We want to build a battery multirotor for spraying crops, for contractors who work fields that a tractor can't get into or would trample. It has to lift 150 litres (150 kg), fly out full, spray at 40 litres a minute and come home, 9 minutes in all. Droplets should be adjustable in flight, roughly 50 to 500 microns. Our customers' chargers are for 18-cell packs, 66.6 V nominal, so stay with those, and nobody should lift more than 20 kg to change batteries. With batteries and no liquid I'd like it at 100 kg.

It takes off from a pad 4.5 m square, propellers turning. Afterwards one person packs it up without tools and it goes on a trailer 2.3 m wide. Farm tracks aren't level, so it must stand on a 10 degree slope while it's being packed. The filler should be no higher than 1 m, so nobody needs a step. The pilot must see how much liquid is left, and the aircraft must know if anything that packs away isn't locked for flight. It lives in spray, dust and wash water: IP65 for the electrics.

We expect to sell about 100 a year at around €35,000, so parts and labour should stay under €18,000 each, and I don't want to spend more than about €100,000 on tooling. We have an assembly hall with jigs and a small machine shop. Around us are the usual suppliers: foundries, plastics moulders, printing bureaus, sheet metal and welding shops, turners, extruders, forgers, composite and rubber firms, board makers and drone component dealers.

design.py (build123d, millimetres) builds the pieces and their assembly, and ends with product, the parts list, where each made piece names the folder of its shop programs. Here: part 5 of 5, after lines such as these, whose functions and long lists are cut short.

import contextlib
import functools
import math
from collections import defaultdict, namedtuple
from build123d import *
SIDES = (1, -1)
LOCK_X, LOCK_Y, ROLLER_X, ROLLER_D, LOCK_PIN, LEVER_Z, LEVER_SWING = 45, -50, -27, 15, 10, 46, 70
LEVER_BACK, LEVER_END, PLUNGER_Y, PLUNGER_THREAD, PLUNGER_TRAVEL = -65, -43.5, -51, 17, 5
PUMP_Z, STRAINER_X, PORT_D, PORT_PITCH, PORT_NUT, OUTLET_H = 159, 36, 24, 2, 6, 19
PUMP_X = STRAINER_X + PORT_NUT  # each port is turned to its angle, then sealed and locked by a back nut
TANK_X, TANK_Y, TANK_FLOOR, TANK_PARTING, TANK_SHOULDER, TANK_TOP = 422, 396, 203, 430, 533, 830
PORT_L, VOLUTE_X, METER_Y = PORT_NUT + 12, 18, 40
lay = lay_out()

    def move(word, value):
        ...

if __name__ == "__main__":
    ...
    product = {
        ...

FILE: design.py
        # 66.6 V: 655 A in hover at 1920 rpm with a full tank, 185 A empty, 1300 A for seconds at 1.5 times the weight: 328 and 650 A to a socket. Two fused packs, each by 70 mm2 silicone leads
        #   to its pair of bus bars; 35 mm2 links join the two pairs. Pulling the packs isolates the aircraft; the pilot stops it by radio.
        #   Each rotor motor (23 N m and 4600 W in that hover): its own speed controller (82 A, 162 A peak), fed by a 16 mm2 pair with its own lugs and plug; three 10 mm2 phase leads with bullet plugs.
        #   Four thin taps leave the bars, each through a 20 A fuse at its lug: flight supply and converter in front, the two fuse boxes at the tail.
        #   Each pump (3 A, 5.5 at most) and atomizer (5 A, 13 at most): its built-in driver, fed by a 1.5 mm2 pair from its fuse (10 A and 15 A) in one of the fuse boxes.
        # 12 V, 1.1 A, flight: the flight supply feeds only the flight controller, and through it the radio and the RTK antennas; the front hub is its second, ORed source.
        #   Throttle: one opto-isolated PWM line from the flight controller to each speed controller, two to a cable. No accessory shares a wire with them.
        # 12 V, 6 A, accessories: the converter feeds the front hub, and a trunk cable the rear hub (1.7 A). Each port has a resettable fuse of 1.5 A (the trunk's 2.5 A), under its plug's 3 A.
        #   The four-core cables carry 12 V and a CAN bus at 250 kbit/s, which bears their 2 m drops. Ethernet takes the camera to the radio and the lidar to the flight controller.
        #   Front hub: flight controller, scanner, front lidar, camera, terrain radar, two lamps, two lock sensors, the front arms' telemetry and position lights.
        #   Rear hub: pumps (each feeds its flow meter), atomizers (each switches its valve), load cells, the packs' data, float switch, two lock sensors, the rear arms' telemetry and position lights.
        #   In each arm, bus and second throttle line run on from the first controller's plug to the second, and 12 V from there to the position light.
        # 3.3 V, 60 mA: a regulator on each hub, for its microcontroller and CAN transceiver.
        # The signal plugs and the ties are not drawn
        "cables": lay.cables,
        "tools": [{"on": "Tank-1", "at": [0, 0, TANK_FLOOR], "payload_kg": 150}],
        "carries": [{"on": ["Tank-1"], "newtons": 1470}],
        "balances": True,
        "show": [{"move": move("catches", PLUNGER_TRAVEL), "seconds": 0.2}, {"move": move("locks", LEVER_SWING), "seconds": 0.3}, {"move": move("folds", 55), "seconds": 0.7}, {"move": move("folds", 0), "seconds": 0.7},
                 {"move": move("locks", 0), "seconds": 0.3}, {"move": move("catches", 0), "seconds": 0.2}, {"move": move("blades", 90), "seconds": 1},
                 {"move": {**move("rotors", 1440), **move("spray", 2880)}, "light": True, "seconds": 3, "steady": True}],
        # IP65 is the rating of the units, plugs and potted hubs; the bus bars are coated and booted, and the covers only shed the spray
        "spec": {"grams": 100000, "volts": 66.6, "watts": 24000, "run_hours": 0.15, "ip": 65, "use": "outdoor, wet", "rpm": 1900,
                 "flows": [{"of": "water", "bar": 2, "in": [0, 0, TANK_FLOOR - 2], "out": [s * (PUMP_X + VOLUTE_X), METER_Y + 66, PUMP_Z], "bore": 8} for s in SIDES]},
        "tolerances": {"together": [["Root clamp", "Upper deck"], ["Root clamp", "Lower deck"]]},
    }
